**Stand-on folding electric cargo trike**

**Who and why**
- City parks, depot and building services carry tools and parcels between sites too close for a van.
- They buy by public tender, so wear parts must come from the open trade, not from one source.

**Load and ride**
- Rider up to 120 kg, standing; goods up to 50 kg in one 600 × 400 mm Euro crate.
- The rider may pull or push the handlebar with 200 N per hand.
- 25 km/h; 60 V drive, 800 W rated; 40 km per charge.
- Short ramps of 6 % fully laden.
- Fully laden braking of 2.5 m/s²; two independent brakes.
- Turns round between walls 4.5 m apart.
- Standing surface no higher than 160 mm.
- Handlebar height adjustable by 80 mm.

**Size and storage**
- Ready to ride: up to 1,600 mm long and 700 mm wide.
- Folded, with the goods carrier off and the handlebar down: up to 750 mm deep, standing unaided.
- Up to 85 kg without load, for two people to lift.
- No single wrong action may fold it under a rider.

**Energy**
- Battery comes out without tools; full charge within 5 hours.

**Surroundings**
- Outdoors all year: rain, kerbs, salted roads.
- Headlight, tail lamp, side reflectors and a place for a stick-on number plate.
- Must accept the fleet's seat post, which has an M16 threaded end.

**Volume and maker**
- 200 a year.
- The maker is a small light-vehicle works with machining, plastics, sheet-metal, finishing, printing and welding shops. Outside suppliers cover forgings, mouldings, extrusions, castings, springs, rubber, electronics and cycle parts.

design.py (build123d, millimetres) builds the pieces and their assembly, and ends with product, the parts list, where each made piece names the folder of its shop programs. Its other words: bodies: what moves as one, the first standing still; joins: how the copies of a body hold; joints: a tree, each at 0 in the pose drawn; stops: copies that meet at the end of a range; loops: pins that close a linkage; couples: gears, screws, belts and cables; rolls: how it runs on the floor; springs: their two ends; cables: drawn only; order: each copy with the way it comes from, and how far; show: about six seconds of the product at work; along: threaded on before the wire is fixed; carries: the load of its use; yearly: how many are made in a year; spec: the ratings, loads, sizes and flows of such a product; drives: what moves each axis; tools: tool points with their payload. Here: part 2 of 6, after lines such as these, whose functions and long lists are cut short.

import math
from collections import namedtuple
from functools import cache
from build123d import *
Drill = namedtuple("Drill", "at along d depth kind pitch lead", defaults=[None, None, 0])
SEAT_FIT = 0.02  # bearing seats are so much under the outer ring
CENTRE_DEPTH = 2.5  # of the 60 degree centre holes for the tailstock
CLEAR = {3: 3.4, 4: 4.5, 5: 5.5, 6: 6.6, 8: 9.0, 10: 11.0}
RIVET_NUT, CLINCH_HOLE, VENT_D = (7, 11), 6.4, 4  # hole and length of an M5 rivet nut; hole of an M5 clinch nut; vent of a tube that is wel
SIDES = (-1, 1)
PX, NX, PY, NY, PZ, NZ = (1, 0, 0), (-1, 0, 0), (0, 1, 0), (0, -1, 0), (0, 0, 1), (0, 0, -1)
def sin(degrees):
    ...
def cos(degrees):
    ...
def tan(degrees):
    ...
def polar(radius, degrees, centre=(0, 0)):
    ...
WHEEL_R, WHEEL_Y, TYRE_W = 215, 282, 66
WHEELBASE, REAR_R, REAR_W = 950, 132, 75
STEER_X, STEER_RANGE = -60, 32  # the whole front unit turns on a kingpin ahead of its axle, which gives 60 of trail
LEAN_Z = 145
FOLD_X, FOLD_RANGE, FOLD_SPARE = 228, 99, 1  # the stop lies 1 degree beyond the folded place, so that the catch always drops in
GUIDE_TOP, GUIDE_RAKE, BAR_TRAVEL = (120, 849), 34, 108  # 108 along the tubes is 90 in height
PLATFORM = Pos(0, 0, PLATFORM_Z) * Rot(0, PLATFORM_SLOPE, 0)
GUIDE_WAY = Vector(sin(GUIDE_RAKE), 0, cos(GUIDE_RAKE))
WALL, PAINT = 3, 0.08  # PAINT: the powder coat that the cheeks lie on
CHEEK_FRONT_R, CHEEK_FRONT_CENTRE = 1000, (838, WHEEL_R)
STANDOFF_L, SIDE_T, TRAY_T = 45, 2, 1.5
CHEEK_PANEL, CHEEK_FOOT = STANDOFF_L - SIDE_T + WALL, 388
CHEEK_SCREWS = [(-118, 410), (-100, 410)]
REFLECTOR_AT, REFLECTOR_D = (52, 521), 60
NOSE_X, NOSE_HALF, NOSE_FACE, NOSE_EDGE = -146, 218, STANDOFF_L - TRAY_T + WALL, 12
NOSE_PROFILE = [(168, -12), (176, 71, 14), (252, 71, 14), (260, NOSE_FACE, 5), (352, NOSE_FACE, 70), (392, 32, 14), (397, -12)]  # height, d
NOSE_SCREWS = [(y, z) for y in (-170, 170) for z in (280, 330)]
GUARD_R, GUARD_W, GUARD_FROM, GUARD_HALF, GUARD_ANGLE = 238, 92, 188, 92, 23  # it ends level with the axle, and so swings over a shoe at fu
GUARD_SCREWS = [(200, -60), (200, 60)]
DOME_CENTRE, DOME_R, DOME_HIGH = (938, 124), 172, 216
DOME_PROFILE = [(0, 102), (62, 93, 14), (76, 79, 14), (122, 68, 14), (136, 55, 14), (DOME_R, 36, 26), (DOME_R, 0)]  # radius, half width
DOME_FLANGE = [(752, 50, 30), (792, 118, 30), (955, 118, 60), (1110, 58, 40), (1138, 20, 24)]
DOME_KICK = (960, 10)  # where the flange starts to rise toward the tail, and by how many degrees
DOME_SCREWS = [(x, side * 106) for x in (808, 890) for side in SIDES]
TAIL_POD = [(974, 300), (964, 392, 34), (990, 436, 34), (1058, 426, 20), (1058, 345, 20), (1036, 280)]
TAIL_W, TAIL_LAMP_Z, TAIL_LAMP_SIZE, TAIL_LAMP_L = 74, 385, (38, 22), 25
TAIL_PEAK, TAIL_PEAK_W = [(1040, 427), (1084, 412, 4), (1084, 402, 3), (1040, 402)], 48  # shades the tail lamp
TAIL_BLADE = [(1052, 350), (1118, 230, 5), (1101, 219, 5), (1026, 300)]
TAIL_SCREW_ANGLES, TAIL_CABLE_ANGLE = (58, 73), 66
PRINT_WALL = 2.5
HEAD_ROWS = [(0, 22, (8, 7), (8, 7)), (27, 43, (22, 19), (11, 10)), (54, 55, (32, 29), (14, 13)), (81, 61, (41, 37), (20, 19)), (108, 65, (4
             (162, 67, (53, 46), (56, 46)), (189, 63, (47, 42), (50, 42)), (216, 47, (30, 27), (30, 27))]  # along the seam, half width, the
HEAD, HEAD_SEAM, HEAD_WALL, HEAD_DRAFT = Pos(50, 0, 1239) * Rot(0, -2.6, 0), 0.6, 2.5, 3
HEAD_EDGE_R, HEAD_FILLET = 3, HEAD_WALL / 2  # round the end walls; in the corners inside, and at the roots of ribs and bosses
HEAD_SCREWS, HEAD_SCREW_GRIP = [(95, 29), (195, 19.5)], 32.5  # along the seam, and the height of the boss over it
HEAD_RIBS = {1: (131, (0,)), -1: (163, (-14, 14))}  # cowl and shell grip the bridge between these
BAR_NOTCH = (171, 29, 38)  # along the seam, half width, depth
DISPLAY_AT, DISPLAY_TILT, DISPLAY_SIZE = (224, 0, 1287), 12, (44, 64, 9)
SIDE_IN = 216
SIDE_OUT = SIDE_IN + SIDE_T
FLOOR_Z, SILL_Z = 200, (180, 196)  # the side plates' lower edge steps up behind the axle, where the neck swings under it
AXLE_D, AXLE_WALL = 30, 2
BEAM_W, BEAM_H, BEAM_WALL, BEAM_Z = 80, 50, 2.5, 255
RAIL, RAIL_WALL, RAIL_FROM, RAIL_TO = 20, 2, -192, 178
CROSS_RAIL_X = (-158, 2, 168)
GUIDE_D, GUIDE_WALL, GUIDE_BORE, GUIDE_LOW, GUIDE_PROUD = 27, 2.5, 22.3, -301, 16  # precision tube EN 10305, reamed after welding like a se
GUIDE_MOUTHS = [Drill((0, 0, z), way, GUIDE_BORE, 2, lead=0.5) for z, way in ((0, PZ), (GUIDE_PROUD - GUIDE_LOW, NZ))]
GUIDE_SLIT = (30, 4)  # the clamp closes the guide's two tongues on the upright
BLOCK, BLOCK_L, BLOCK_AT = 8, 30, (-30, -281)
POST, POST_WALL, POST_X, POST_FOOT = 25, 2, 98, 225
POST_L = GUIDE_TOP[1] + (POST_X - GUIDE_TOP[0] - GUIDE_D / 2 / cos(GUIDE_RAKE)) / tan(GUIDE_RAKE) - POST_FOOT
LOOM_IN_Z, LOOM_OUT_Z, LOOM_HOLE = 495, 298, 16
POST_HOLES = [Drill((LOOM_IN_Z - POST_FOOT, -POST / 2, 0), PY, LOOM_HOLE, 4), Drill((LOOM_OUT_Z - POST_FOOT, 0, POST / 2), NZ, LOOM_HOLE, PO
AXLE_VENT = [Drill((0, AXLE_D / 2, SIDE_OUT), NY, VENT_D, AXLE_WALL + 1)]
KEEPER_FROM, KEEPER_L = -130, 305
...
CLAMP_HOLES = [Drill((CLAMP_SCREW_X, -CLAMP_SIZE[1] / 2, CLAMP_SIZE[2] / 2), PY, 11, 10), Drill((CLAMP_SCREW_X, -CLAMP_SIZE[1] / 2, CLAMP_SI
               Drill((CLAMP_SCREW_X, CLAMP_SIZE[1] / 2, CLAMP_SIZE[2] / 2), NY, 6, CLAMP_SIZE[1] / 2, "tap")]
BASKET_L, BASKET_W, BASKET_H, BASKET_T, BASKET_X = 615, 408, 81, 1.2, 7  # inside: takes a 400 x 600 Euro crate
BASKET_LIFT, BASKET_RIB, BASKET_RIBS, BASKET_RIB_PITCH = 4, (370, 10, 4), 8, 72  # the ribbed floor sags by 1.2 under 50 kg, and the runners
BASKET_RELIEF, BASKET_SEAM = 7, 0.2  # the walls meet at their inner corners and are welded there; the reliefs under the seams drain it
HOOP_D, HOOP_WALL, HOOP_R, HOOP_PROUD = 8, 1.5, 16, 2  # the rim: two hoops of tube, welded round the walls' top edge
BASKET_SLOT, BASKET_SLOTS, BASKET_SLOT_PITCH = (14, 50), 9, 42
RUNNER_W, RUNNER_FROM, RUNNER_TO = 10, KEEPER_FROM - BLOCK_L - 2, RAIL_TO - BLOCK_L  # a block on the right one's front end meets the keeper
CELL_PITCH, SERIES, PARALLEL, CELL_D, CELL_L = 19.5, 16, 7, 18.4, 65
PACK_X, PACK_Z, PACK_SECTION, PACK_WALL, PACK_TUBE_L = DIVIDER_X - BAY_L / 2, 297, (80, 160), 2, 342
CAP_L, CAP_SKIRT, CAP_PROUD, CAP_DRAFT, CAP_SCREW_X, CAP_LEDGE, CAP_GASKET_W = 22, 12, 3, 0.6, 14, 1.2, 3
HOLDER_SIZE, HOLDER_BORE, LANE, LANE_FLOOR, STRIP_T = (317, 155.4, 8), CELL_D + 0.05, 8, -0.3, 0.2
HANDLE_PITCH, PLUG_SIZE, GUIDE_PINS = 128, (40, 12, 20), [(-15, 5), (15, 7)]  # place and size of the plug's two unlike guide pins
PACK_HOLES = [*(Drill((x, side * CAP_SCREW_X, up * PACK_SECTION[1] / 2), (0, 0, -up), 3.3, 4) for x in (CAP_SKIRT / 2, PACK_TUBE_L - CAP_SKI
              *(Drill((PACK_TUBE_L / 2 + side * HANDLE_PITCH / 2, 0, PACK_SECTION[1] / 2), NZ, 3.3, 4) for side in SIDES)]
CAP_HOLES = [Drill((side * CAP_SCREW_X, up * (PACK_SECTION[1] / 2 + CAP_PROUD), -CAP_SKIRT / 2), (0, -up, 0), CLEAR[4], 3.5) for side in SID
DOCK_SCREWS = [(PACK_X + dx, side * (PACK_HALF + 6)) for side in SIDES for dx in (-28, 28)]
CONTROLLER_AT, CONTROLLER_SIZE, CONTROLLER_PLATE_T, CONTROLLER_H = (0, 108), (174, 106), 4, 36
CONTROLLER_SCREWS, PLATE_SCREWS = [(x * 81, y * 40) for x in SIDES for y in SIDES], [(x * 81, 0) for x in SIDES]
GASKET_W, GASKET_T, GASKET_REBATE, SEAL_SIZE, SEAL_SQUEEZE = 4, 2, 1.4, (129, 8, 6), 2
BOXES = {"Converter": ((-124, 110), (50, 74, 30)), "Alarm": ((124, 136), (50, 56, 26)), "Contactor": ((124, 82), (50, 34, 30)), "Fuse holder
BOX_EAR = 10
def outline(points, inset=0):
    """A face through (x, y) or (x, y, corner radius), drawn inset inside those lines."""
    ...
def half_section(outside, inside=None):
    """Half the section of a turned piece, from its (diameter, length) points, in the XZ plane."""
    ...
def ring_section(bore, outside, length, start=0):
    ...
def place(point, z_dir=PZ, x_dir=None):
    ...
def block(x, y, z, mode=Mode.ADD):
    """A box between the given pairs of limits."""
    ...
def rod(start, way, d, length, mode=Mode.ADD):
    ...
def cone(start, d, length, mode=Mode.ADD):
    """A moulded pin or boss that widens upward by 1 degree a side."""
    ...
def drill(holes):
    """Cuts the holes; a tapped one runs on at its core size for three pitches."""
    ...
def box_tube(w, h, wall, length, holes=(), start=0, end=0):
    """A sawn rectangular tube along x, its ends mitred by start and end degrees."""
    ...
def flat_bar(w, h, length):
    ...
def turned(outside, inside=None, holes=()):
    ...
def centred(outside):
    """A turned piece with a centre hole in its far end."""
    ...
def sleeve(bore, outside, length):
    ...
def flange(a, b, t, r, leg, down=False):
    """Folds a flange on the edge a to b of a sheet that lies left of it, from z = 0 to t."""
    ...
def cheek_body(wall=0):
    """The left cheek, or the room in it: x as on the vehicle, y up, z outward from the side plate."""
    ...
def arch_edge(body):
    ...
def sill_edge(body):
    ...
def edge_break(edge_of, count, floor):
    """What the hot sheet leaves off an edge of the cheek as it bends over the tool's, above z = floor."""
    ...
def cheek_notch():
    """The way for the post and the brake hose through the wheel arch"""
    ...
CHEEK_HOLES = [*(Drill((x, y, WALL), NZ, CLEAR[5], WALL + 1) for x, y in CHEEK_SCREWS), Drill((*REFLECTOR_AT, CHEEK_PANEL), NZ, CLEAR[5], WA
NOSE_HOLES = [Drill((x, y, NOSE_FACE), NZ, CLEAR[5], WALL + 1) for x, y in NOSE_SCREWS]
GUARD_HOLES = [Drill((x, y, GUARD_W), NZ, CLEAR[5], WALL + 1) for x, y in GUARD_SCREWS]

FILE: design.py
@cache
def make_left_cheek():
    with BuildPart() as cheek:
        add(cheek_body())
        add(edge_break(arch_edge, 64, WALL + 0.1), mode=Mode.SUBTRACT)
        add(edge_break(sill_edge, 2, -1), mode=Mode.SUBTRACT)
        add(cheek_body(WALL), mode=Mode.SUBTRACT)
        split(bisect_by=Plane.XY)
        split(bisect_by=Plane((0, CHEEK_FOOT, 0), z_dir=PY))
        split(bisect_by=Plane((*GUIDE_TOP, 0), z_dir=(-GUIDE_WAY.X, -GUIDE_WAY.Z, 0)))
        extrude(cheek_notch(), CHEEK_PANEL + 1, dir=PZ, mode=Mode.SUBTRACT)
        drill(CHEEK_HOLES)
    return cheek.part


def make_right_cheek():
    with BuildPart() as cheek:
        add(mirror(make_left_cheek(), Plane.YZ, mode=Mode.PRIVATE))
    return cheek.part


@cache
def nose_body(wall=0):
    """The front cover, or the room in it: x across, y up, z forward from its rim."""
    with BuildPart() as solid:
        extrude(Plane.YZ * outline(NOSE_PROFILE, wall), NOSE_HALF + 10, both=True)
        for side in SIDES:
            split(bisect_by=Plane((side * (NOSE_HALF - wall), 0, 0), z_dir=(-side * cos(6), 0, -sin(6))))
        ends = solid.faces().sort_by(Axis.X)
        fillet([e for face in (ends[0], ends[-1]) for e in face.edges() if e.center().Z > -5], NOSE_EDGE - wall)
    return solid.part


def make_front_cover():
    with BuildPart() as cover:
        add(nose_body())
        add(nose_body(WALL), mode=Mode.SUBTRACT)
        split(bisect_by=Plane.XY.offset(0.5))
        drill(NOSE_HOLES)
    return cover.part


def guard_section(wall=0):
    return half_section([(2 * (GUARD_R + 0.5 - wall), -10), (2 * (GUARD_R - 4.5 - wall), GUARD_W - wall, 8 - wall)], [(0, -10), (0, GUARD_W - wall)])


def make_mudguard():
    """A segment of a dish about the axle; z runs from its free edge to the side plate."""
    with BuildPart() as guard:
        revolve(guard_section(), Axis.Z)
        revolve(guard_section(WALL), Axis.Z, mode=Mode.SUBTRACT)
        block((GUARD_FROM, GUARD_R + 5), (-GUARD_HALF, GUARD_HALF), (0, GUARD_W), Mode.INTERSECT)
        drill(GUARD_HOLES)
    return guard.part


@cache
def dome_body(wall=0):
    """The rear wheel's dome, or the room in it, about its own centre."""
    half = [*DOME_PROFILE[1:-1], *((r, -y, *corner) for r, y, *corner in reversed(DOME_PROFILE[1:-1]))]
    pole = DOME_PROFILE[0][1] + 20 * (DOME_PROFILE[0][1] - DOME_PROFILE[1][1]) / DOME_PROFILE[1][0]
    with BuildSketch(mode=Mode.PRIVATE) as profile:
        add(outline([(-20, pole), *half, (-20, -pole)], wall))
        split(bisect_by=Plane.YZ)
    with BuildPart() as solid:
        revolve(profile.sketch, Axis((0, 0, 0), NY), 180)
    return solid.part.transform_geometry(Matrix([[1, 0, 0, 0], [0, 1, 0, 0], [0, 0, (DOME_HIGH - wall) / (DOME_R - wall), 0]]))


def on_dome(angle, wall=0):
    """A point of the dome's crown, from its centre, and the way out there."""
    way = Vector(cos(angle) / DOME_R, 0, sin(angle) / DOME_HIGH).normalized()
    return Vector(DOME_R * cos(angle), 0, DOME_HIGH * sin(angle)) - way * wall, way


DOME_BASE = DECK_TOP - DOME_CENTRE[1]
DOME_HOLES = [*(Drill((x - DOME_CENTRE[0], y, DOME_BASE + WALL), NZ, CLEAR[5], WALL + 1) for x, y in DOME_SCREWS),
              *(Drill(tuple(on_dome(a)[0]), tuple(-on_dome(a)[1]), d, WALL + 2) for a, d in (*((a, CLEAR[4]) for a in TAIL_SCREW_ANGLES), (TAIL_CABLE_ANGLE, 8)))]


def dome_flange():
    half = [(x - DOME_CENTRE[0], y, r) for x, y, r in DOME_FLANGE]
    return outline([*half, *((x, -y, r) for x, y, r in reversed(half))])


def dome_bed(wall=0):
    """What lies under the flange, or under its top face."""
    kick, rise, top = DOME_KICK[0] - DOME_CENTRE[0], tan(DOME_KICK[1]), DOME_BASE + WALL
    with BuildPart() as bed:
        extrude(Plane.XZ * outline([(-230, -20), (230, -20), (230, top + (230 - kick) * rise), (kick, top, 60), (-230, top)], wall), 150, both=True)
    return bed.part


def make_rear_cover():
    with BuildPart() as cover:
        extrude(dome_flange(), 80, dir=PZ)
        add(dome_bed(), mode=Mode.INTERSECT)
        add(dome_body())
        add(dome_bed(WALL), mode=Mode.SUBTRACT)
        add(dome_body(WALL), mode=Mode.SUBTRACT)
        drill(DOME_HOLES)
    return cover.part


FROM_DOME = Plane.XZ * Pos(-DOME_CENTRE[0], -DOME_CENTRE[1])
BLADE = place((FROM_DOME * Pos(*TAIL_BLADE[0])).position, (TAIL_BLADE[1][0] - TAIL_BLADE[0][0], 0, TAIL_BLADE[1][1] - TAIL_BLADE[0][1]), PY)


@cache
def tail_pod(wall=0):
    with BuildPart() as pod:
        extrude(FROM_DOME * outline(TAIL_POD, wall), TAIL_W / 2 - wall, both=True)
        fillet([e for face in pod.faces().filter_by(Axis.Y) for e in face.edges() if e.center().Z > TAIL_POD[0][1] - DOME_CENTRE[1]], 16 - wall)
    return pod.part


def make_plate_carrier():
    """Carries the number plate under the lamp pod: z runs down its face."""
    local = BLADE.inverse()
    with BuildPart() as pocket:
        extrude(local * (FROM_DOME * Pos(-5, 0.5) * outline([(x, z) for x, z, *_ in TAIL_BLADE])), TAIL_W / 2 - 11, both=True)
        add(Pos(0, 0, 4) * local * tail_pod(), mode=Mode.SUBTRACT)
    with BuildPart() as carrier:
        extrude(local * (FROM_DOME * outline(TAIL_BLADE)), TAIL_W / 2 - 8, both=True)
        add([pocket.part, local * tail_pod(), local * dome_body()], mode=Mode.SUBTRACT)
    return carrier.part


def make_tail_piece():
    """The lamp pod, from the dome's centre."""
    rear, lamp_z = TAIL_POD[3][0] - DOME_CENTRE[0], TAIL_LAMP_Z - DOME_CENTRE[1]
    with BuildPart() as tail:
        extrude(FROM_DOME * outline(TAIL_PEAK), TAIL_PEAK_W / 2, both=True)
        fillet([edge for face in tail.faces().filter_by(Axis.Y) for edge in face.edges() if edge.center().X > TAIL_PEAK[0][0] - DOME_CENTRE[0] + 1], 2)
        add(tail_pod())
        add(tail_pod(PRINT_WALL), mode=Mode.SUBTRACT)
        block((rear - 8, rear), (-TAIL_LAMP_SIZE[0] / 2 - 3, TAIL_LAMP_SIZE[0] / 2 + 3), (lamp_z - TAIL_LAMP_SIZE[1] / 2 - 3, lamp_z + TAIL_LAMP_SIZE[1] / 2 + 3))
        block((rear - 5, rear), (-TAIL_LAMP_SIZE[0] / 2 - 0.2, TAIL_LAMP_SIZE[0] / 2 + 0.2), (lamp_z - TAIL_LAMP_SIZE[1] / 2 - 0.2, lamp_z + TAIL_LAMP_SIZE[1] / 2 + 0.2), Mode.SUBTRACT)
        rod((rear, 0, lamp_z), NX, 8, 10, Mode.SUBTRACT)
        for angle in TAIL_SCREW_ANGLES:  # screw bosses on cross webs
            point, way = on_dome(angle)
            with Locations(place(point + way * 4, way, PY)):
                Box(TAIL_W - 3, 3, 24)
            rod(point - way * 2, way, 10, 18)
            rod(point - way * 2, way, 3.2, 15, Mode.SUBTRACT)
        add(dome_body(), mode=Mode.SUBTRACT)
    return tail.part


HEAD_HALVES = {side: HEAD * Rot(90 - 90 * side, 0, 0) * Pos(0, 0, HEAD_SEAM / 2) for side in SIDES}  # z runs away from the seam
DISPLAY = Pos(DISPLAY_AT) * Rot(0, DISPLAY_TILT, 0)
EYE_SLOT = ((HEAD_HALVES[-1].inverse() * EYE).position.X + 7, 38, 12)  # middle, length, width: the shell goes on over the eye bolt


def head_body(side, wall=0):
    """The cowl (1) or the shell under it (-1), or the room in it."""
    sections = []
    for k, (x, half, *shapes) in enumerate(HEAD_ROWS):
        end, (height, radius) = (k == 0) - (k == len(HEAD_ROWS) - 1), shapes[side < 0]
        foot, top = half + 8 * tan(HEAD_DRAFT), half - height * tan(HEAD_DRAFT)
        shape = outline([(-foot, -8), (foot, -8), (top, height, radius), (-top, height, radius)], wall * (1.1 - 0.3 * abs(end)))
        sections.append(Plane((x + end * wall, 0, 0), x_dir=PY, z_dir=(1, 0, -end * tan(HEAD_DRAFT))) * shape)
    with BuildPart() as solid:
        loft(sections)
        ends = solid.faces().filter_by(lambda face: abs(face.normal_at().X) > 0.99)
        fillet([edge for face in ends for edge in face.edges() if edge.center().Z > -4], HEAD_FILLET if wall else HEAD_EDGE_R)
    return solid.part


def display_pocket(wall=0):
    bed = HEAD_HALVES[1].inverse() * DISPLAY
    with BuildPart() as pocket:
        with BuildSketch(Plane.XY.offset(bed.position.Z - 12)):
            with Locations((bed.position.X + 1.2, 0)):
                RectangleRounded(DISPLAY_SIZE[0] + 1.6 + 2 * wall, DISPLAY_SIZE[1] + 0.4 + 2 * wall, 3 + wall)
        extrude(amount=45, taper=-1)
        split(bisect_by=Plane(bed).offset(-wall))
    return pocket.part


@cache
def head_skin(side):
    """What the mould's cavity shapes."""
    with BuildPart() as skin:
        add(head_body(side))
        split(bisect_by=Plane.XY)
        if side > 0:
            add(display_pocket(), mode=Mode.SUBTRACT)
            return skin.part
        for x, z in HEAD_SCREWS:
            cone((x, 0, HEAD_SCREW_GRIP - z - HEAD_SEAM), 8.5, 60, Mode.SUBTRACT)
    return skin.part


@cache
def head_hollow(side):
    """What the mould's core shapes."""
    local, (rib_x, rib_ys) = HEAD_HALVES[side].inverse(), HEAD_RIBS[side]
    with BuildPart() as ribs:
        with BuildSketch():
            with Locations(*((rib_x, y) for y in rib_ys)):
                Rectangle(26, 1)
        extrude(amount=60, taper=-0.6)
        with Locations(local * BRIDGE * (Pos(BRIDGE_FRONT, 0, BRIDGE_T) if side > 0 else Pos(BRIDGE_REAR, 0, 0)) * Pos(-50 * side, 0, -50 * side)):
            Box(100, 100, 100, mode=Mode.SUBTRACT)
    with BuildPart() as hollow:
        add(head_body(side, HEAD_WALL))
        add(ribs.part, mode=Mode.SUBTRACT)
        if side > 0:
            add(display_pocket(HEAD_WALL), mode=Mode.SUBTRACT)
            well = (local * DISPLAY * Pos(-10, 0, 0)).position
            with Locations(well):  # for the display's leads
                Cone(10.4, 9.6, 16)
            for x, z in HEAD_SCREWS:
                cone((x, 0, z), 9, 25, Mode.SUBTRACT)
                rod((x, 0, z), PZ, 5, 10)  # for the heat-set insert M4
            return hollow.part
        for x, z in HEAD_SCREWS:
            floor = HEAD_SCREW_GRIP - z - HEAD_SEAM
            cone((x, 0, floor - HEAD_WALL), 12.5, 60, Mode.SUBTRACT)
            rod((x, 0, floor - HEAD_WALL), PZ, CLEAR[4], HEAD_WALL + 1)
        roof = max(hollow.faces(), key=lambda face: len(face.inner_wires()))
        fillet([edge for root in roof.inner_wires() for edge in root.edges()], HEAD_FILLET)
        with BuildSketch(Plane.XY.offset(26)):  # for the eye bolt and the headlight's lead
            with Locations((EYE_SLOT[0], 0)):
                RectangleRounded(*EYE_SLOT[1:], 3)
        extrude(amount=34, taper=0.6)
        x, half, depth = BAR_NOTCH
        for way in SIDES:
            extrude(Plane.XZ.offset(way * 38) * outline([(x - half, -1), (x + half, -1), (x + half - 2, depth, 16), (x - half + 2, depth, 16)]), 40, dir=(0, -way, 0))
    return hollow.part


def make_head_cowl():
    with BuildPart() as cowl:
        add(head_skin(1))
        add(head_hollow(1), mode=Mode.SUBTRACT)
    return cowl.part


def make_head_shell():
    with BuildPart() as shell:
        add(head_skin(-1))
        add(head_hollow(-1), mode=Mode.SUBTRACT)
    return shell.part


@cache
def glovebox_body(wall=0):
    """Upside down, as it is formed: z runs down from the top of its flange."""
    length = CROSS_RAIL_X[1] - CROSS_RAIL_X[0] - RAIL - 6
    with BuildPart() as solid:
        with BuildSketch():
            RectangleRounded(length - 2 * wall, 2 * (GLOVEBOX_HALF - 14 - wall), 20 - wall)
        extrude(amount=GLOVEBOX_DEPTH + WALL - wall, taper=5)
        fillet(solid.faces().sort_by(Axis.Z)[-1].edges(), 9 - wall)
    return solid.part


GLOVEBOX_SCREWS = [(x * (CROSS_RAIL_X[1] - CROSS_RAIL_X[0]) / 2, y * GLOVEBOX_SCREW_Y) for x in SIDES for y in SIDES]
GLOVEBOX_HOLES = [Drill((x, y, WALL), NZ, CLEAR[5], WALL) for x, y in GLOVEBOX_SCREWS]


def make_glovebox():
    half = (CROSS_RAIL_X[1] - CROSS_RAIL_X[0] + RAIL) / 2 - 0.5
    with BuildPart() as box:
        block((-half, half), (-GLOVEBOX_HALF, GLOVEBOX_HALF), (0, WALL))
        add(glovebox_body())
        add(glovebox_body(WALL), mode=Mode.SUBTRACT)
        drill(GLOVEBOX_HOLES)
    return box.part


# ======== Front frame

def side_plate_points():
    """Where the side plate is pierced, in its own x and y."""
    guard = [polar(math.hypot(x, y), GUARD_ANGLE + math.degrees(math.atan2(y, x)), (0, WHEEL_R)) for x, y in GUARD_SCREWS]
    plunger = (PLATFORM * Pos(PLUNGER_AT[0], 0, PLUNGER_AT[1])).position
    return guard, (plunger.X, plunger.Z), [(x, WHEEL_R + y) for x, y in IS_HOLES]


GUARD_SCREW_AT, PLUNGER_HOLE, CALIPER_SCREWS = side_plate_points()
SIDE_NUTS = CHEEK_SCREWS + GUARD_SCREW_AT


def make_side_plate():
    tip_front, tip_rear = (polar(t, -GUIDE_RAKE, GUIDE_TOP) for t in (-41, 18))
    knee = (NOSE_X, CHEEK_FOOT)
    with BuildPart() as plate:
        extrude(outline([(NOSE_X, SILL_Z[0]), (15, SILL_Z[0], 30), (45, SILL_Z[1], 30), (222, SILL_Z[1], 25), (222, 290, 60), (184, 350, 40), (184, 468, 10), (120, 474, 6), (120, 806, 40),
                         tip_rear, tip_front, knee]), SIDE_T)
        with BuildSketch():  # follows the cheek's front edge
            with BuildLine():
                RadiusArc(knee, tip_front, CHEEK_FRONT_R)
                Line(tip_front, knee)
            make_face()
        extrude(amount=SIDE_T, dir=PZ)
        with BuildSketch():
            for (x, y), d in (((0, WHEEL_R), AXLE_D + 0.3), ((POST_X, LOOM_OUT_Z), LOOM_HOLE + 4), (PLUNGER_HOLE, 12.2), (REFLECTOR_AT, 7.1),
                              *((p, CLEAR[6]) for p in CALIPER_SCREWS), *((p, CLINCH_HOLE) for p in SIDE_NUTS)):
                with Locations((x, y)):
                    Circle(d / 2)
        extrude(amount=SIDE_T, mode=Mode.SUBTRACT)
    return plate.part


def make_caliper_mount():
    with BuildPart() as mount:
        with BuildSketch():
            SlotCenterToCenter(IS_PITCH, MOUNT_W)
            with GridLocations(IS_PITCH, 0, 2, 1):
                Circle(CLEAR[6] / 2, mode=Mode.SUBTRACT)
        extrude(amount=MOUNT_T)
    return mount.part


def make_post():
    return box_tube(POST, POST, POST_WALL, POST_L, POST_HOLES, end=90 - GUIDE_RAKE)


def make_guide_tube():
    with BuildPart() as guide:
        revolve(ring_section(GUIDE_BORE, GUIDE_D, GUIDE_PROUD - GUIDE_LOW), Axis.Z)
        drill(GUIDE_MOUTHS)
        with BuildSketch(Plane.YZ):  # the stop pin runs in these slots
            with Locations((0, GUIDE_SLOT[0])):
                SlotOverall(GUIDE_SLOT[1], GUIDE_SLOT[2], rotation=90)
            with Locations((0, GUIDE_PROUD - GUIDE_LOW)):
                SlotOverall(2 * GUIDE_SLIT[0], GUIDE_SLIT[1], rotation=90)
        extrude(amount=GUIDE_D, both=True, mode=Mode.SUBTRACT)
    return guide.part


def make_spacer_block():
    return flat_bar(BLOCK, BLOCK, BLOCK_L)


def make_keeper():
    return flat_bar(BLOCK, BLOCK, KEEPER_L)


def make_axle_tube():
    with BuildPart() as tube:
        revolve(ring_section(AXLE_D - 2 * AXLE_WALL, AXLE_D, 2 * SIDE_OUT), Axis.Z)
        drill(AXLE_VENT)
    return tube.part


def make_stub_axle():
    return centred(STUB_AXLE)


def make_cross_beam():
    """Local x runs across the vehicle, local y forward."""
    with BuildPart() as beam:
        add(box_tube(BEAM_W, BEAM_H, BEAM_WALL, 2 * SIDE_IN, BEAM_HOLES))
        rod((SIDE_IN, 0, -BEAM_H), PZ, HEAD_D + 0.2, 2 * BEAM_H, Mode.SUBTRACT)
    return beam.part


def head_bore(stock=0):
    """The head tube's bore; stock stands on the bearing seats until the frame is welded."""
    _, seat, width, _ = PIVOT_BEARING
    d = seat - SEAT_FIT - 2 * stock
    near = [(seat + 1, 0), (d, 0.5 + stock), (d, width), (HEAD_WAIST, width)]
    return near + [(d, HEAD_L - z) for d, z in reversed(near)]


def make_head_tube():
    return turned(HEAD_OUTSIDE, head_bore())


def make_side_rail():
    return box_tube(RAIL, RAIL, RAIL_WALL, RAIL_TO - RAIL_FROM, SIDE_RAIL_HOLES)


def make_cross_rail():
    return box_tube(RAIL, RAIL, RAIL_WALL, 2 * SIDE_IN, CROSS_RAIL_HOLES)


FLOOR_TIES = [(x, side * y) for x, y in (CABLE_TIE_AT, HOSE_TIE_AT) for side in SIDES]


def make_battery_tray():
    """From the floor's front edge: x rearward, z up."""
    bend = 2 * TRAY_T
    feet, ties = ([(DIVIDER_X + x, y) for y, x in points] for points in (FOOT_SCREWS, FOOT_TIES))
    with BuildPart() as tray:
        block((bend, TRAY_REAR - TRAY_FRONT), (-SIDE_IN, SIDE_IN), (0, TRAY_T))
        flange((bend, SIDE_IN), (bend, -SIDE_IN), TRAY_T, TRAY_T, TRAY_H)
        drill(Drill((x - TRAY_FRONT, y, 0), PZ, d, TRAY_T) for points, d in ((DOCK_SCREWS, CLEAR[4]), (feet, CLEAR[5]), (ties, 10), (FLOOR_TIES, TIE_HOLE), ([FLOOR_PORT], PORT_D)) for x, y in points)
    return tray.part


def make_nose_plate():
    """Carries the front cover's standoffs: x across, y up."""
    with BuildPart() as plate:
        block((-SIDE_IN, SIDE_IN), NOSE_PLATE_Z, (0, TRAY_T))
        drill(Drill((x, y, 0), PZ, 7.1, TRAY_T) for x, y in NOSE_SCREWS)
    return plate.part


def box_screws(name):
    (x, y), (w, _, _) = BOXES[name]
    return [(x + side * (w / 2 + BOX_EAR / 2), y) for side in SIDES]


DIVIDER_SCREWS = [*((CONTROLLER_AT[0] + x, CONTROLLER_AT[1] + y) for x, y in CONTROLLER_SCREWS + PLATE_SCREWS), *(p for name in BOXES for p in box_screws(name))]
DIVIDER_FEET = [((a, 2 * DIVIDER_T + 1), (b, 2 * DIVIDER_T + 1)) for a, b in ((-DIVIDER_HALF, -FOOT_FROM), (FOOT_FROM, DIVIDER_HALF))]


def make_divider():
    """Carries the electrics behind the battery: x across, y up, z rearward."""
    t = DIVIDER_T
    with BuildPart() as divider:
        extrude(outline([(-DIVIDER_HALF, 2 * t + 1), (DIVIDER_HALF, 2 * t + 1), (DIVIDER_HALF, DIVIDER_H, 6), (-DIVIDER_HALF, DIVIDER_H, 6)]), t)
        for a, b in DIVIDER_FEET:
            flange(a, b, t, t + 1, DIVIDER_FOOT)
        drill(Drill((x, y, t), NZ, 5.4, t) for x, y in DIVIDER_SCREWS)
        drill(Drill((x, 0, z), PY, d, t) for points, d in ((FOOT_SCREWS, CLINCH_HOLE), (FOOT_TIES, TIE_HOLE)) for x, z in points)
    return divider.part


def make_link_post():
    return turned(LINK_POST, holes=LINK_POST_HOLES)


def make_stop_post():
    return turned(STOP_POST)


def make_spring_post():
    return turned(SPRING_POST)


def make_rear_panel():
    """From the middle of its top edge: x across, y up."""
    with BuildPart() as panel:
        with BuildSketch():
            RectangleRounded(2 * PANEL_HALF, PANEL_H, 6, align=(Align.CENTER, Align.MAX))
            with Locations(*((side * PANEL_SCREW_Y, -RAIL / 2) for side in SIDES)):
                Circle(CLEAR[5] / 2, mode=Mode.SUBTRACT)
            with Locations(KEY_AT, INLET_AT):
                Circle(PANEL_HOLE / 2, mode=Mode.SUBTRACT)
        extrude(amount=PANEL_T)
    return panel.part


LID_FLANGE = [(-LID_TAIL, -RAIL / 2, 3), (LID_REAR - LID_PIVOT[0] - 2, -RAIL / 2, 3), (LID_REAR - LID_PIVOT[0] - 2, 4), (-LID_TAIL, 4, 3)]


def make_lid():
    """From its hinge rod. The flanges' tails meet the front rail when it is open."""
    length, under, half = LID_FLANGE[1][0], LID_UNDER, LID_HALF - 2 * LID_T
    with BuildPart() as lid:
        with Locations((0, 0, under)):
            block((0, length), (-half, half), (0, LID_T))
            for side in SIDES:
                block((-LID_EAR[0], 0), (side * half, side * (half - LID_EAR[1])), (0, LID_T))
        flange((-LID_EAR[0], -half, under), (length, -half, under), LID_T, LID_T, 5, down=True)
        flange((length, half, under), (-LID_EAR[0], half, under), LID_T, LID_T, 5, down=True)
        for side in SIDES:
            extrude(Plane.XZ.offset(side * LID_HALF) * outline(LID_FLANGE), LID_T, dir=(0, side, 0))
        drill(LID_HOLES)
        with BuildSketch():  # finger hole and lock
            with Locations((length - 40, 0)):
                SlotOverall(70, 24, rotation=90)
            with Locations((LOCK_AT[0] - LID_PIVOT[0], LOCK_AT[1])):
                Circle(PANEL_HOLE / 2)
        extrude(amount=10, mode=Mode.SUBTRACT)
    return lid.part


LID_ROD_L = 2 * SIDE_IN + 18


def make_lid_rod():
    with BuildPart() as pin:
        rod((0, 0, 0), PZ, 6, LID_ROD_L)
        chamfer(pin.edges().filter_by(GeomType.CIRCLE), 0.5)
    return pin.part


def make_bar_clamp():
    """The black cap on a cheek's tip: a collar that squeezes the guide tube's slit end onto the upright."""
    length, width, height = CLAMP_SIZE
    with BuildPart() as clamp:
        with BuildSketch():
            with Locations((CLAMP_OFFSET, 0)):
                RectangleRounded(length, width, CLAMP_CORNER)
            Circle(CLAMP_LIP / 2, mode=Mode.SUBTRACT)
            Rectangle(length, CLAMP_SLIT, align=(Align.MAX, Align.CENTER), mode=Mode.SUBTRACT)
        extrude(amount=height)
        rod((0, 0, 0), PZ, GUIDE_D, GUIDE_PROUD, Mode.SUBTRACT)
        drill(CLAMP_HOLES)
    return clamp.part


# ======== Steering and lean

def shaft_profile(length, journal_d=SHAFT_D):
    """The foot is a press fit. A journal that runs in bushes is ground finer, from the mouth of the knuckle's socket on."""
    journal = length - SQUARE_L
    run_out = [(SHAFT_D, SOCKET_DEPTH - LEAD_IN), (journal_d, SOCKET_DEPTH)] if journal_d < SHAFT_D else []
    return [(SHAFT_D - 2, 0), (SHAFT_D, 2), *run_out, (journal_d, journal - 1), (SHAFT_D - 2, journal), (SHAFT_D - 2, length - 0.5), (SHAFT_D - 3, length)]

def shaft_holes(length):
    return [Drill((0, 0, length), NZ, 10, 24, "tap"), Drill((SHAFT_D / 2, 0, SHAFT_PIN_AT), NX, SHAFT_PIN[0], SHAFT_D)]


def pivot_shaft(length, journal_d=SHAFT_D):
    with BuildPart() as shaft:
        revolve(half_section(shaft_profile(length, journal_d)), Axis.Z)
        with BuildSketch(Plane.XY.offset(length - SQUARE_L)):  # driving square
            Circle(SHAFT_D / 2)
            Rectangle(SQUARE_SHAFT, SQUARE_SHAFT, mode=Mode.SUBTRACT)
        extrude(amount=SQUARE_L, mode=Mode.SUBTRACT)
        drill(shaft_holes(length))
    return shaft.part


def make_pivot_shaft():
    """The kingpin."""
    return pivot_shaft(KINGPIN_L)


def make_lean_shaft():
    return pivot_shaft(LEAN_SHAFT_L, LEAN_JOURNAL)


def yoke_outline():
    h = YOKE_HALF
    return outline([(YOKE_FRONT, -h), (YOKE_REAR, -h), (YOKE_REAR, h), (h, h, 12), (h, YOKE_TOP, 3), (-h, YOKE_TOP, 3), (-h, h, 12), (YOKE_FRONT, h)])


def make_lean_housing():
    """The yoke, in side view: it hangs on the kingpin and carries the lean shaft under the axle."""
    with BuildPart() as housing:
        extrude(yoke_outline(), YOKE_HALF, both=True)
        drill([*YOKE_BORES, KINGPIN_SOCKET, *YOKE_HOLES])
    return housing.part


def make_pivot_spacer():
    return sleeve(*PIVOT_SPACER)


def make_pivot_shim():
    return sleeve(*PIVOT_SHIM)


def make_end_washer():
    return sleeve(*END_WASHER)


def make_crank():
    """Its sides meet the stop posts."""
    h = CRANK_HALF
    with BuildPart() as crank:
        with BuildSketch():
            add(outline([(-h, -h, 24), (CRANK_TIP, -h, 12), (CRANK_TIP, h, 12), (-h, h, 24)]))
            Rectangle(SQUARE, SQUARE, mode=Mode.SUBTRACT)
        extrude(amount=ARM_T)
        drill(CRANK_HOLES)
    return crank.part


def make_lean_lever():
    """Of quenched and tempered plate, about 30 HRC: toward full lock the link bends it fore and aft as well as across."""
    with BuildPart() as lever:
        with BuildSketch():
            add(outline([(-24, -24, 22), (24, -24, 22), (24, 12, 40), (11, 70, 150), (9, LEVER_L), (-9, LEVER_L), (-11, 70, 150), (-24, 12, 40)]))
            Rectangle(SQUARE, SQUARE, mode=Mode.SUBTRACT)
        extrude(amount=ARM_T)
        drill(LEVER_HOLES)
    return lever.part


def make_crank_pin():
    return turned(CRANK_PIN)


def make_ball_spacer():
    return turned(BALL_SPACER, [(BALL_BORE, 0), (BALL_BORE, BALL_SPACER_L)])


def make_lean_link():
    with BuildPart() as link:
        rod((0, 0, 0), PZ, 8, LINK_L)
        chamfer(link.edges().filter_by(GeomType.CIRCLE), 0.5)
    return link.part


CRANK_EYES, POST_EYES = ([Vector(x, side * y, STRUT_Z) for side in SIDES] for x, y in ((STEER_X + CRANK_PIN_AT[0], CRANK_PIN_AT[1]), SPRING_POST_AT))
SPRING_L = (POST_EYES[0] - CRANK_EYES[0]).length - SEAT_NUT_AT - SEAT_NUT[1] - ROD_SEAT


def make_centring_spring():
    return sleeve(SPRING_D - 2 * SPRING_WIRE, SPRING_D, SPRING_L)


# ======== Fold

def knuckle_outline():
    with BuildSketch(mode=Mode.PRIVATE) as plan:
        Circle(KNUCKLE_R)
        Rectangle(-KNUCKLE_FRONT, 2 * KNUCKLE_NECK, align=(Align.MAX, Align.CENTER))
        fillet([v for v in plan.vertices() if KNUCKLE_FRONT + 1 < v.X < 0 and abs(v.Y) > 1], 12)
    return plan.face()


def make_knuckle():
    with BuildPart() as knuckle:
        extrude(knuckle_outline(), KNUCKLE_W, dir=PZ)
        with BuildSketch():
            for corner, width in KNUCKLE_SLOTS:
                with Locations(corner):
                    Rectangle(KNUCKLE_R, width, align=(Align.MIN, Align.MAX))
            for at, d in (((0, 0), HINGE_BUSH[1]), *KNUCKLE_PINS):
                with Locations(at):
                    Circle(d / 2)
        extrude(amount=KNUCKLE_W, mode=Mode.SUBTRACT)
        drill([KNUCKLE_SOCKET, *(Drill((0, 0, z), way, HINGE_BUSH[1], 1, lead=0.5) for z, way in ((0, PZ), (KNUCKLE_W, NZ)))])
    return knuckle.part


HINGE_CHEEK_HOLES = [*(Drill((*at, HINGE_CHEEK_T), NZ, HINGE_PIN_D, HINGE_CHEEK_T, "ream") for at in ((0, 0), PAWL_PIVOT)), Drill((*SENSOR_AT, HINGE_CHEEK_T), NZ, 8, HINGE_CHEEK_T, "tap", 1.0)]


def make_hinge_cheek():
    """From the hinge pin. The knuckle's spring pin ends the fold in the arc slot; the horn reaches forward under the yoke, the back carries the hood, and the tail tapers out along the spine."""
    r, low, top, spare = HINGE_CHEEK_R, HINGE_CHEEK_LOW, DECK_TOP - TREAD_T - LEAN_Z, math.degrees(0.2 / DOWEL_R) - FOLD_SPARE
    ramp, back, middle = HOOD_FOOT - FOLD_X - 1, top + HOOD_H - 0.5, top - SPINE_H / 2
    with BuildPart() as cheek:
        with BuildSketch():
            add(outline([(-HORN_L, low, 7), (145, low, 60), (CHEEK_LAP, middle - 8, 6), (CHEEK_LAP, middle + 8, 6), (160, top, 60), (ramp, top, 3), (ramp - (back - top) / tan(HOOD_SLOPE), back, 8),
                         (HOOD_FRONT - FOLD_X - 6, back, 10), (14, r, 30), (-r, r, r), (-r, -14, 12), (-64, -36, 20), (-HORN_L, -38, 7)]))
            SlotArc(Edge.make_circle(DOWEL_R, start_angle=DOWEL_ANGLE - FOLD_RANGE + spare, end_angle=DOWEL_ANGLE + 2), DOWEL_D + 0.4, mode=Mode.SUBTRACT)
        extrude(amount=HINGE_CHEEK_T)
        drill(HINGE_CHEEK_HOLES)
    return cheek.part


def make_latch_block():
    """From the pawls' pivot, along the face that they come down on."""
    with BuildPart() as bed:
        block(LATCH_BLOCK[:2], (-LATCH_BLOCK[2], 0), (0, SPINE_W))
        drill(LATCH_HOLES)
    return bed.part


def make_stop_bar():
    with BuildPart() as bar:
        Box(*STOP_BAR, SPINE_W, align=(Align.CENTER, Align.CENTER, Align.MIN))
        drill(STOP_BAR_HOLES)
    return bar.part


def point_of(at, x, y=0):
    return tuple((at * Pos(x, y)).position)[:2]


def pawl(face, nose, root, tooth):
    """From the hinge pin. The tooth lies under the x axis of face, from nose on; over its root stands the flag that the sensor sees."""
    flag, elbow = SENSOR_AT[1] + 6, point_of(PAWL_BACK, LATCH_BLOCK[1] + 5)
    corner, heel = point_of(face, root), point_of(face, root, -tooth)
    with BuildPart() as piece:
        with BuildSketch():
            add(outline([point_of(PAWL_BACK, 0), (*elbow, 4), (SENSOR_AT[0] + 13, flag, 4), (corner[0], flag, 1), (*corner, 3.2),
                         (*point_of(face, nose), 0.5), (*point_of(face, nose, -tooth), 1), (*heel, 3), (heel[0] - 1, -12, 10), polar(PAWL_HUB - 2, 135, PAWL_PIVOT)]))
            with Locations(PAWL_PIVOT):
                Circle(PAWL_HUB)
        extrude(amount=PAWL_T)
        drill(PAWL_HOLES)
    return piece.part


PAWL_FACE = (1.5 - SLOT_DEPTH, 7.5)  # nose and root; the nose stays off the slot's floor, so that the wedge can go deeper as it wears


def make_latch_pawl():
    return pawl(LATCH_FACE, *PAWL_FACE, PAWL_TOOTH)


def make_safety_catch():
    return pawl(CATCH_FACE, 0.5, SLOT_DEPTH + PAWL_FACE[1], CATCH_TOOTH)


def make_pawl_spacer():
    return sleeve(*PAWL_SPACER)


def make_latch_spring():
    outside, wire, length = LATCH_SPRING
    return sleeve(outside - 2 * wire, outside, length)


def make_hinge_pin():
    return centred(HINGE_PIN)


# ======== Deck

SPINE_L = MID_TUBE_X - TUBE / 2 - SPINE_FROM
FRONT_MITRE, CORNER_MITRE = (90 - CORNER_ANGLE) / 2, (CORNER_ANGLE + DECK_TAPER) / 2


def make_spine():
    return box_tube(SPINE_W, SPINE_H, SPINE_WALL, SPINE_L, SPINE_HOLES)


def make_front_tube():
    return box_tube(TUBE, TUBE, TUBE_WALL, FRONT_TUBE_L, FRONT_TUBE_HOLES, end=FRONT_MITRE)


def make_corner_tube():
    return box_tube(TUBE, TUBE, TUBE_WALL, CORNER_L, start=-FRONT_MITRE, end=CORNER_MITRE)


def make_deck_rail():
    return box_tube(TUBE, TUBE, TUBE_WALL, DECK_RAIL_L, DECK_RAIL_HOLES, start=-CORNER_MITRE)


def make_mid_tube():
    return box_tube(TUBE, SPINE_H, SPINE_WALL, MID_TUBE_L, MID_TUBE_HOLES)


def make_side_tube():
    return box_tube(TUBE, TUBE, TUBE_WALL, SIDE_TUBE_L, SIDE_TUBE_HOLES, end=DECK_TAPER)


def make_tail_tube():
    return box_tube(TUBE, TUBE, TUBE_WALL, TAIL_TUBE_L, TAIL_TUBE_HOLES, end=DECK_TAPER)


def make_fork_arm():
    """From the rear axle. The slot takes the axle's flats, the hole over it the washer's tab; the right arm carries the caliper."""
    front, rear, low, high = MID_TUBE_X - TUBE / 2 - FORK_PROUD - WHEELBASE, FORK_END - WHEELBASE, TUBE_Z - TUBE / 2 - REAR_R, TUBE_Z + TUBE / 2 - REAR_R
    slot, deep = AXLE_FLATS / 2 + 0.1, high - SPINE_H - FORK_PROUD
    with BuildPart() as arm:
        with BuildSketch():
            add(outline([(front, deep, 4), (front + 45, deep, 60), (front + 115, low, 60), (-slot, low, 2), (-slot, 7), (slot, 7), (slot, low, 2), (rear, low, 8), (rear, FORK_TOP, 14), (-76, FORK_TOP, 30),
                         (front + 68, high, 30), (front, high)]))
            with Locations((0, TAB_AT)):
                Circle(3.75, mode=Mode.SUBTRACT)
        extrude(amount=FORK_T)
        drill(FORK_HOLES)
    return arm.part


def make_seat_socket():
    return turned(SEAT_SOCKET, [(16, 0), (16, SEAT_SOCKET[-1][1])])


def tread_corners():
    """The flat of the tread plate on its right side: front corner, outer corner, rear corner."""
    off = TUBE / 2 + 1 - TREAD_R
    outer = polar(off / cos(CORNER_MITRE), 90 + CORNER_MITRE - DECK_TAPER, RAIL_START)
    return (DECK_FRONT, outer[1] - (outer[0] - DECK_FRONT) * tan(CORNER_ANGLE)), outer, (DECK_REAR, outer[1] - (DECK_REAR - outer[0]) * tan(DECK_TAPER))


def tread_outline():
    relief = [(DECK_FRONT + x, HOOD_HALF + y) for x, y in ((0, 0), (RELIEF[0], 0), RELIEF, (0, RELIEF[1]))]
    half = [*relief, *tread_corners(), (DECK_REAR, WHEEL_NOTCH[1]), WHEEL_NOTCH]
    return [(x, -y) for x, y in half] + half[::-1]


def tread_skirts():
    """The edges that are folded down, with the plate on their left; each stops 8 short of the outer corner."""
    front, outer, rear = (Vector(*p) for p in tread_corners())
    right = [(rear, outer + (rear - outer).normalized() * 8), (outer + (front - outer).normalized() * 8, front + (outer - front).normalized() * 8)]
    return [((a.X, a.Y), (b.X, b.Y)) for a, b in right] + [((b.X, -b.Y), (a.X, -a.Y)) for a, b in right]


TOE_LIPS = [((DECK_FRONT, a), (DECK_FRONT, b)) for a, b in ((TOE_LIP_TO, HOOD_HALF + RELIEF[1]), (-HOOD_HALF - RELIEF[1], -TOE_LIP_TO))]


def hood_section():
    t, r, knee, lap = TREAD_T, TREAD_R, HOOD_FOOT - HOOD_H / tan(HOOD_SLOPE), TREAD_T * tan(HOOD_SLOPE / 2)
    return outline([(DECK_FRONT + 1, 0), (HOOD_FOOT, 0, r + t), (knee, HOOD_H, r), (HOOD_FRONT, HOOD_H), (HOOD_FRONT, HOOD_H + t), (knee + lap, HOOD_H + t, r + t), (HOOD_FOOT + lap, t, r), (DECK_FRONT + 1, t)])


def tread_studs():
    """Middle and angle of each stud of the chequer pattern."""
    face, clear = outline([p for p in tread_outline() if abs(p[1]) > HOOD_HALF + RELIEF[1]], 22), [(x, y, 19) for x, y in TREAD_SCREWS] + [(SEAT_X, 0, 31)]
    grid = [(DECK_FRONT + 35 + i * STUD_PITCH, j * STUD_PITCH, 45 if (i + j) % 2 else -45) for i in range(18) for j in range(-5, 6)]
    return [(x, y, a) for x, y, a in grid if face.is_inside((x, y, 0)) and (x < DOME_FLANGE[0][0] - 14 or abs(y) > DOME_FLANGE[1][1] + 14) and all(math.hypot(x - u, y - v) > r for u, v, r in clear)]


def emboss(size, t, places):
    """Presses ribs of this length, width and height, with sides at 45 degrees, up from a sheet that lies from z = 0 to t."""
    length, width, height = size
    with BuildSketch(mode=Mode.PRIVATE) as foot:
        RectangleRounded(length + 2 * height, width + 2 * height, width / 2 + height - 0.1)
    rib = extrude(foot.sketch, height, taper=45, mode=Mode.PRIVATE)
    with Locations(*(at * Pos(0, 0, t) for at in places)):
        add(rib)
    with Locations(*places):
        add(rib, mode=Mode.SUBTRACT)


def make_tread_plate():
    studs = [Pos(x, y) * Rot(0, 0, angle) for x, y, angle in tread_studs()]
    with BuildPart() as plate:
        extrude(outline(tread_outline()), TREAD_T)
        for a, b in tread_skirts():
            flange(a, b, TREAD_T, TREAD_R, TREAD_SKIRT, down=True)
        for a, b in TOE_LIPS:
            flange(a, b, TREAD_T, TREAD_R, TOE_LIP)
        extrude(Plane.XZ * hood_section(), HOOD_HALF, both=True)
        with BuildSketch():
            for points, d in TREAD_HOLES:
                with Locations(*points):
                    Circle(d / 2)
        extrude(amount=TREAD_T, mode=Mode.SUBTRACT)
        emboss(STUD, TREAD_T, studs)
    return plate.part


# ======== Front wheel

def make_rim():
    with BuildPart() as rim:
        revolve(Plane.XZ * outline(RIM_SECTION), Axis.Z)
        drill(RIM_HOLES)
    return rim.part


def hub_bore():
    seat, width = WHEEL_BEARING[1] - SEAT_FIT, WHEEL_BEARING[2]
    return [(seat + 1, HUB_FROM), (seat, HUB_FROM + 0.5), (seat, HUB_FROM + width), (HUB_WAIST, HUB_FROM + width), (HUB_WAIST, OUTER_BEARING_Z), (seat, OUTER_BEARING_Z), (seat, HUB_TO - 0.5), (seat + 1, HUB_TO)]


def wheel_casting(stock=0):
    """Hub, spokes and ring as cast, parted through the spokes; stock stands on the faces that are machined."""
    low, high, half = SPOKE_Z - SPOKE_DEPTH / 2 - 1, SPOKE_Z + SPOKE_DEPTH / 2 + 1, SPOKE_DEPTH / 2
    hub = [(HUB_D, HUB_FROM - stock), (HUB_D + 2.5, low - 2, 5), (2 * BOSS_R - 1, low, 3), (2 * BOSS_R, SPOKE_Z), (2 * BOSS_R - 1, high, 3), (HUB_D + 1, high + 2, 4), (HUB_D, HUB_TO + stock)]
    ring = [(RING_IN + 1, RING_FROM), (RING_OUT + stock, RING_FROM), (RING_OUT + 1.25 * stock, SPOKE_Z), (RING_OUT + stock, RIM_HALF), (RING_IN + 1, RIM_HALF), (RING_IN, SPOKE_Z)]
    spoke = outline([(-SPOKE_W / 2, 0), (1 - SPOKE_W / 2, -half, 2.5), (SPOKE_W / 2 - 1, -half, 2.5), (SPOKE_W / 2, 0), (SPOKE_W / 2 - 1, half, 2.5), (1 - SPOKE_W / 2, half, 2.5)])
    with BuildPart() as casting:
        revolve(half_section(hub), Axis.Z)
        revolve(Plane.XZ * outline(ring), Axis.Z)
        extrude([Rot(0, 0, a) * Pos(BOSS_R - 6, 0, SPOKE_Z) * (Plane.YZ * spoke) for a in SPOKE_ANGLES], RING_IN - BOSS_R + 9)
        fillet([e for e in casting.edges() if e.length < SPOKE_DEPTH and math.hypot(e.center().X, e.center().Y) > RING_IN - 1 and e.geom_type != GeomType.LINE], 2.5)
    return casting.part


def make_wheel_centre():
    """Cast apart from the rim, since the lathe swings 300"""
    with BuildPart() as centre:
        add(wheel_casting())
        revolve(half_section(hub_bore()), Axis.Z, mode=Mode.SUBTRACT)
        rod((0, 0, CAP_GROOVE[1]), PZ, CAP_GROOVE[0], CAP_GROOVE[2] - CAP_GROOVE[1], Mode.SUBTRACT)
        drill(CENTRE_HOLES)
    return centre.part


def make_wheel_spacer():
    return sleeve(*WHEEL_SPACER)


def make_wheel_collar():
    return sleeve(*WHEEL_COLLAR)


def brake_disc(d, holes):
    inner, track = d / 2 - 19, d / 2 - 9
    with BuildPart() as disc:
        with BuildSketch():
            Circle(d / 2)
            Circle(16.5, mode=Mode.SUBTRACT)
            with Locations(*DISC_SCREWS):
                Circle(2.65, mode=Mode.SUBTRACT)
            with PolarLocations(0, 6):  # windows between the arms
                add(outline([(*polar(30, 16), 3), (*polar(inner, 12), 3), (*polar(inner + 2, 36), d / 4), (*polar(inner, 60), 3), (*polar(30, 48), 3)]), mode=Mode.SUBTRACT)
            with PolarLocations(track, holes):
                Circle(2.5, mode=Mode.SUBTRACT)
        extrude(amount=DISC_T)
    return disc.part


def make_brake_disc():
    return brake_disc(DISC_D, 24)


def make_rear_disc():
    """On the right side, inside the rear cover"""
    return brake_disc(REAR_DISC_D, 18)


# ======== Hub motor

KEY_Z = (CARRIER_FROM + CARRIER_TO) / 2


def make_motor_axle():
    with BuildPart() as axle:
        revolve(half_section(MOTOR_AXLE, [(2 * CENTRE_DEPTH * tan(30), -AXLE_END), (0, CENTRE_DEPTH - AXLE_END), (0, AXLE_END)]), Axis.Z)
        for end in SIDES:
            for side in SIDES:  # flats that carry the torque into the fork
                block((side * AXLE_FLATS / 2, side * 12), (-12, 12), (end * FORK_IN, end * AXLE_END), Mode.SUBTRACT)
        with BuildSketch(Plane.YZ.offset(KEY_FLOOR)):  # keyseat, DIN 6885
            with Locations((0, KEY_Z)):
                SlotOverall(KEY_SIZE[2], KEY_SIZE[0], rotation=90)
        extrude(amount=5, mode=Mode.SUBTRACT)
        revolve(ring_section(CIRCLIP[0], 24, CIRCLIP[1], CARRIER_FROM - CIRCLIP[1]), Axis.Z, mode=Mode.SUBTRACT)
        rod((0, 0, AXLE_END), NZ, AXLE_BORE, AXLE_END - AXLE_BORE_END, Mode.SUBTRACT)
        drill(AXLE_HOLES)
    return axle.part


def make_stator_carrier():
    radius, width, sweep_angle = CARRIER_WINDOW
    with BuildPart() as carrier:
        revolve(half_section(CARRIER_OUTSIDE, CARRIER_INSIDE), Axis.Z)
        with BuildSketch():
            with PolarLocations(0, 3, 60):
                SlotArc(Edge.make_circle(radius, start_angle=-sweep_angle / 2 + 5, end_angle=sweep_angle / 2 - 5), width)
            Rectangle(KEYWAY_TO, KEY_SIZE[0], align=(Align.MIN, Align.CENTER))
        extrude(amount=STATOR_W, both=True, mode=Mode.SUBTRACT)
    return carrier.part


def make_motor_rim():
    return turned(MOTOR_RIM_OUTSIDE, MOTOR_RIM_BORE, MOTOR_RIM_HOLES)


def make_motor_cover():
    return turned(COVER_OUTSIDE, COVER_INSIDE, COVER_HOLES + COVER_TAPS)


def make_tab_washer():
    """Its tab is folded into the fork arm's hole, so that the wheel can't drop out."""
    t = TAB_WASHER_T
    with BuildPart() as washer:
        with BuildSketch():
            Circle(13)
            Rectangle(TAB_W, TAB_AT - 1.5 * t, align=(Align.CENTER, Align.MIN))
            Circle(7.25, mode=Mode.SUBTRACT)
        extrude(amount=t)
        flange((TAB_W / 2, TAB_AT - 1.5 * t), (-TAB_W / 2, TAB_AT - 1.5 * t), t, t, TAB_L, down=True)
    return washer.part


def make_hall_board():
    inner, outer = HALL_RADII
    with BuildPart() as board:
        with BuildSketch():
            with BuildLine():
                for r in HALL_RADII:
                    ThreePointArc(polar(r, -HALL_HALF_ANGLE), (r, 0), polar(r, HALL_HALF_ANGLE))
                for side in SIDES:
                    Line(polar(inner, side * HALL_HALF_ANGLE), polar(outer, side * HALL_HALF_ANGLE))
            make_face()
        extrude(amount=HALL_T, dir=PZ)
        drill(Drill((x, y, 0), PZ, HALL_PEG_D + 0.1, HALL_T) for x, y in HALL_PEGS)
    return board.part


# ======== Handlebar

def make_left_upright():
    with BuildPart() as upright:
        with BuildLine() as path:
            FilletPolyline(*BAR_PATH, radius=BAR_BEND_R)
        with BuildSketch(Plane(BAR_PATH[0], z_dir=GUIDE_WAY)):
            Circle(BAR_D / 2)
            Circle(BAR_D / 2 - BAR_WALL, mode=Mode.SUBTRACT)
        sweep(path=path.wire())
        chamfer([end.outer_wire().edge() for end in upright.faces().filter_by(GeomType.PLANE)], 0.5)
        drill(BAR_HOLES)
    return upright.part


def make_right_upright():
    with BuildPart() as upright:
        add(mirror(make_left_upright(), Plane.XZ, mode=Mode.PRIVATE))
    return upright.part


def make_bridge():
    """Joins the uprights inside the head: x forward along the bar's plane, from the apex."""
    mouth = polar(BRIDGE_L, 90 + BAR_SWEEP)
    half = [(BRIDGE_FRONT, 10, 6), (*polar(16, BAR_SWEEP, polar(22, 90 + BAR_SWEEP)), 12), (*polar(16, BAR_SWEEP, mouth), 2), (*polar(-16, BAR_SWEEP, mouth), 2), (BRIDGE_REAR, 24, 12)]
    with BuildPart() as bridge:
        extrude(outline([*half, *((x, -y, r) for x, y, r in reversed(half))]), BRIDGE_T)
        drill(BRIDGE_SOCKETS + BRIDGE_HOSES + BRIDGE_TAPS)
        for socket in BRIDGE_SOCKETS:  # the drills' points
            with Locations(place(Vector(socket.at) + Vector(socket.along) * socket.depth, socket.along)):
                Cone(socket.d / 2, 0, socket.d / 2 / tan(59), align=(Align.CENTER, Align.CENTER, Align.MIN), mode=Mode.SUBTRACT)
        drill(Drill((x, y, BRIDGE_T), NZ, d, BRIDGE_T) for points, d in BRIDGE_BORES for x, y in points)
    return bridge.part


# ======== Basket

def basket_slots():
    """Middles of the upright slots in the end walls."""
    return [((k - (BASKET_SLOTS - 1) / 2) * BASKET_SLOT_PITCH, BASKET_H / 2) for k in range(BASKET_SLOTS)]


BASKET_RIB_X = [(k - (BASKET_RIBS - 1) / 2) * BASKET_RIB_PITCH for k in range(BASKET_RIBS)]
HOOP_PATH = [Vector(x * (BASKET_L / 2 + BASKET_T + HOOP_D / 2), y * (BASKET_W / 2 + BASKET_T + HOOP_D / 2)) for x, y in ((0, -1), (1, -1), (1, 1), (0, 1))]
HOOP_VENT = [Drill((HOOP_PATH[1].X, 0, -HOOP_D / 2), PZ, 3, HOOP_D / 2)]

def basket_folds():
    """The floor's four edges, between the corner reliefs."""
    x, y, u, v = (half - back for back in (BASKET_T, BASKET_RELIEF) for half in (BASKET_L / 2, BASKET_W / 2))
    return [((-u, -y), (u, -y)), ((u, y), (-u, y)), ((x, -v), (x, v)), ((-x, v), (-x, -v))]


def basket_wall(length):
    """A wall above the reliefs; its top corners step down under the rim's bends."""
    half, top, step = length / 2 - BASKET_SEAM, length / 2 + BASKET_T + HOOP_D / 2 - HOOP_R, BASKET_H - HOOP_D - 0.5
    side = [(half, BASKET_RELIEF + 1), (half, step), (top, step), (top, BASKET_H - HOOP_PROUD)]
    return outline([*side, *((-x, z) for x, z in reversed(side))])


def make_basket():
    t, plunger = BASKET_T, (PLUNGER_AT[0] - BASKET_X, PLUNGER_AT[1] - BASKET_LIFT)
    with BuildPart() as basket:
        with BuildSketch():
            Rectangle(BASKET_L - 2 * t, BASKET_W - 2 * BASKET_RELIEF)
            Rectangle(BASKET_L - 2 * BASKET_RELIEF, BASKET_W - 2 * t)
        extrude(amount=t)
        for a, b in basket_folds():
            flange(a, b, t, t, BASKET_RELIEF + 1)
        for side in SIDES:
            extrude(Plane.XZ.offset(-side * BASKET_W / 2) * basket_wall(BASKET_L), t, dir=(0, side, 0))
            extrude(Plane.YZ.offset(side * BASKET_L / 2) * basket_wall(BASKET_W), t, dir=(side, 0, 0))
        with BuildSketch(Plane.YZ):
            with Locations(*basket_slots()):
                SlotOverall(BASKET_SLOT[1], BASKET_SLOT[0], rotation=90)
        extrude(amount=BASKET_L, both=True, mode=Mode.SUBTRACT)
        with BuildSketch(Plane.XZ.offset(1 - BASKET_W / 2)):  # the plunger's hole and its out-stop, in the right wall
            with Locations(plunger):
                Circle(3 + PLUNGER_PLAY / 2)
            with Locations((plunger[0] + OUT_STOP[0] + 3 - OUT_STOP[1] / 2, plunger[1])):
                SlotOverall(OUT_STOP[1], 6 + PLUNGER_PLAY)
        extrude(amount=-5, mode=Mode.SUBTRACT)
        emboss(BASKET_RIB, t, [Pos(x, 0) * Rot(0, 0, 90) for x in BASKET_RIB_X])
    return basket.part


def make_basket_hoop():
    with BuildPart() as hoop:
        with BuildLine() as path:
            FilletPolyline(*HOOP_PATH, radius=HOOP_R)
        with BuildSketch(Plane(HOOP_PATH[0], z_dir=PX)):
            Circle(HOOP_D / 2)
            Circle(HOOP_D / 2 - HOOP_WALL, mode=Mode.SUBTRACT)
        sweep(path=path.line)
        drill(HOOP_VENT)
    return hoop.part


def make_runner():
    return flat_bar(RUNNER_W, BLOCK, RUNNER_TO - RUNNER_FROM)


# ======== Battery and controller

def make_battery_case():
    return box_tube(*PACK_SECTION, PACK_WALL, PACK_TUBE_L, PACK_HOLES)


def cap_skin():
    with BuildPart() as skin:
        with BuildSketch(Plane.XY.offset(-CAP_SKIRT)):
            RectangleRounded(*(size + 2 * (CAP_PROUD + CAP_SKIRT * tan(CAP_DRAFT)) for size in PACK_SECTION), 6)
        extrude(amount=CAP_SKIRT + CAP_L, taper=CAP_DRAFT)
        fillet(skin.faces().sort_by(Axis.Z)[-1].edges(), 4)
    return skin.part


def cap_hollow():
    """The ledge between the skirt and the room squeezes the gasket onto the case's end."""
    w, h = PACK_SECTION
    with BuildPart() as hollow:
        with BuildSketch():
            RectangleRounded(w - 2 * CAP_LEDGE, h - 2 * CAP_LEDGE, 2)
        extrude(amount=CAP_L - 3, taper=CAP_DRAFT)
        fillet(hollow.faces().sort_by(Axis.Z)[-1].edges(), 1.2)
        with BuildSketch(Plane.XY.offset(-CAP_SKIRT)):
            RectangleRounded(w + 0.8, h + 0.8, 3.3)
        extrude(amount=CAP_SKIRT + GASKET_REBATE, taper=CAP_DRAFT)
        for z, pitch, size in ((-CAP_SKIRT, h - 19, (1.3, 12)), (GASKET_REBATE, h - 6, (1.2, 6))):  # ribs that stop the cell holders, and their webs to the wall
            with BuildSketch(Plane.XY.offset(z)):
                with GridLocations(CELL_L - HOLDER_SIZE[2], pitch, 2, 2):
                    Rectangle(*size)
            extrude(amount=CAP_L - z, taper=-CAP_DRAFT, mode=Mode.SUBTRACT)
    return hollow.part


def cap_window(reach=10):
    """The plug's window in the bottom wall."""
    with BuildPart() as window:
        with Locations((0, CAP_LEDGE + 1 - PACK_SECTION[1] / 2, CAP_L / 2)):
            Box(PLUG_SIZE[0] + 0.2, reach, PLUG_SIZE[1] + 0.2, align=(Align.CENTER, Align.MAX, Align.CENTER))
    return window.part


def make_battery_cap():
    """z runs outward from the end of the case, y up. One holds the plug and the management board; the other is turned over, and holds the charging socket on top."""
    with BuildPart() as cap:
        add(cap_skin())
        add(cap_hollow(), mode=Mode.SUBTRACT)
        add(cap_window(), mode=Mode.SUBTRACT)
        drill(CAP_HOLES)
    return cap.part
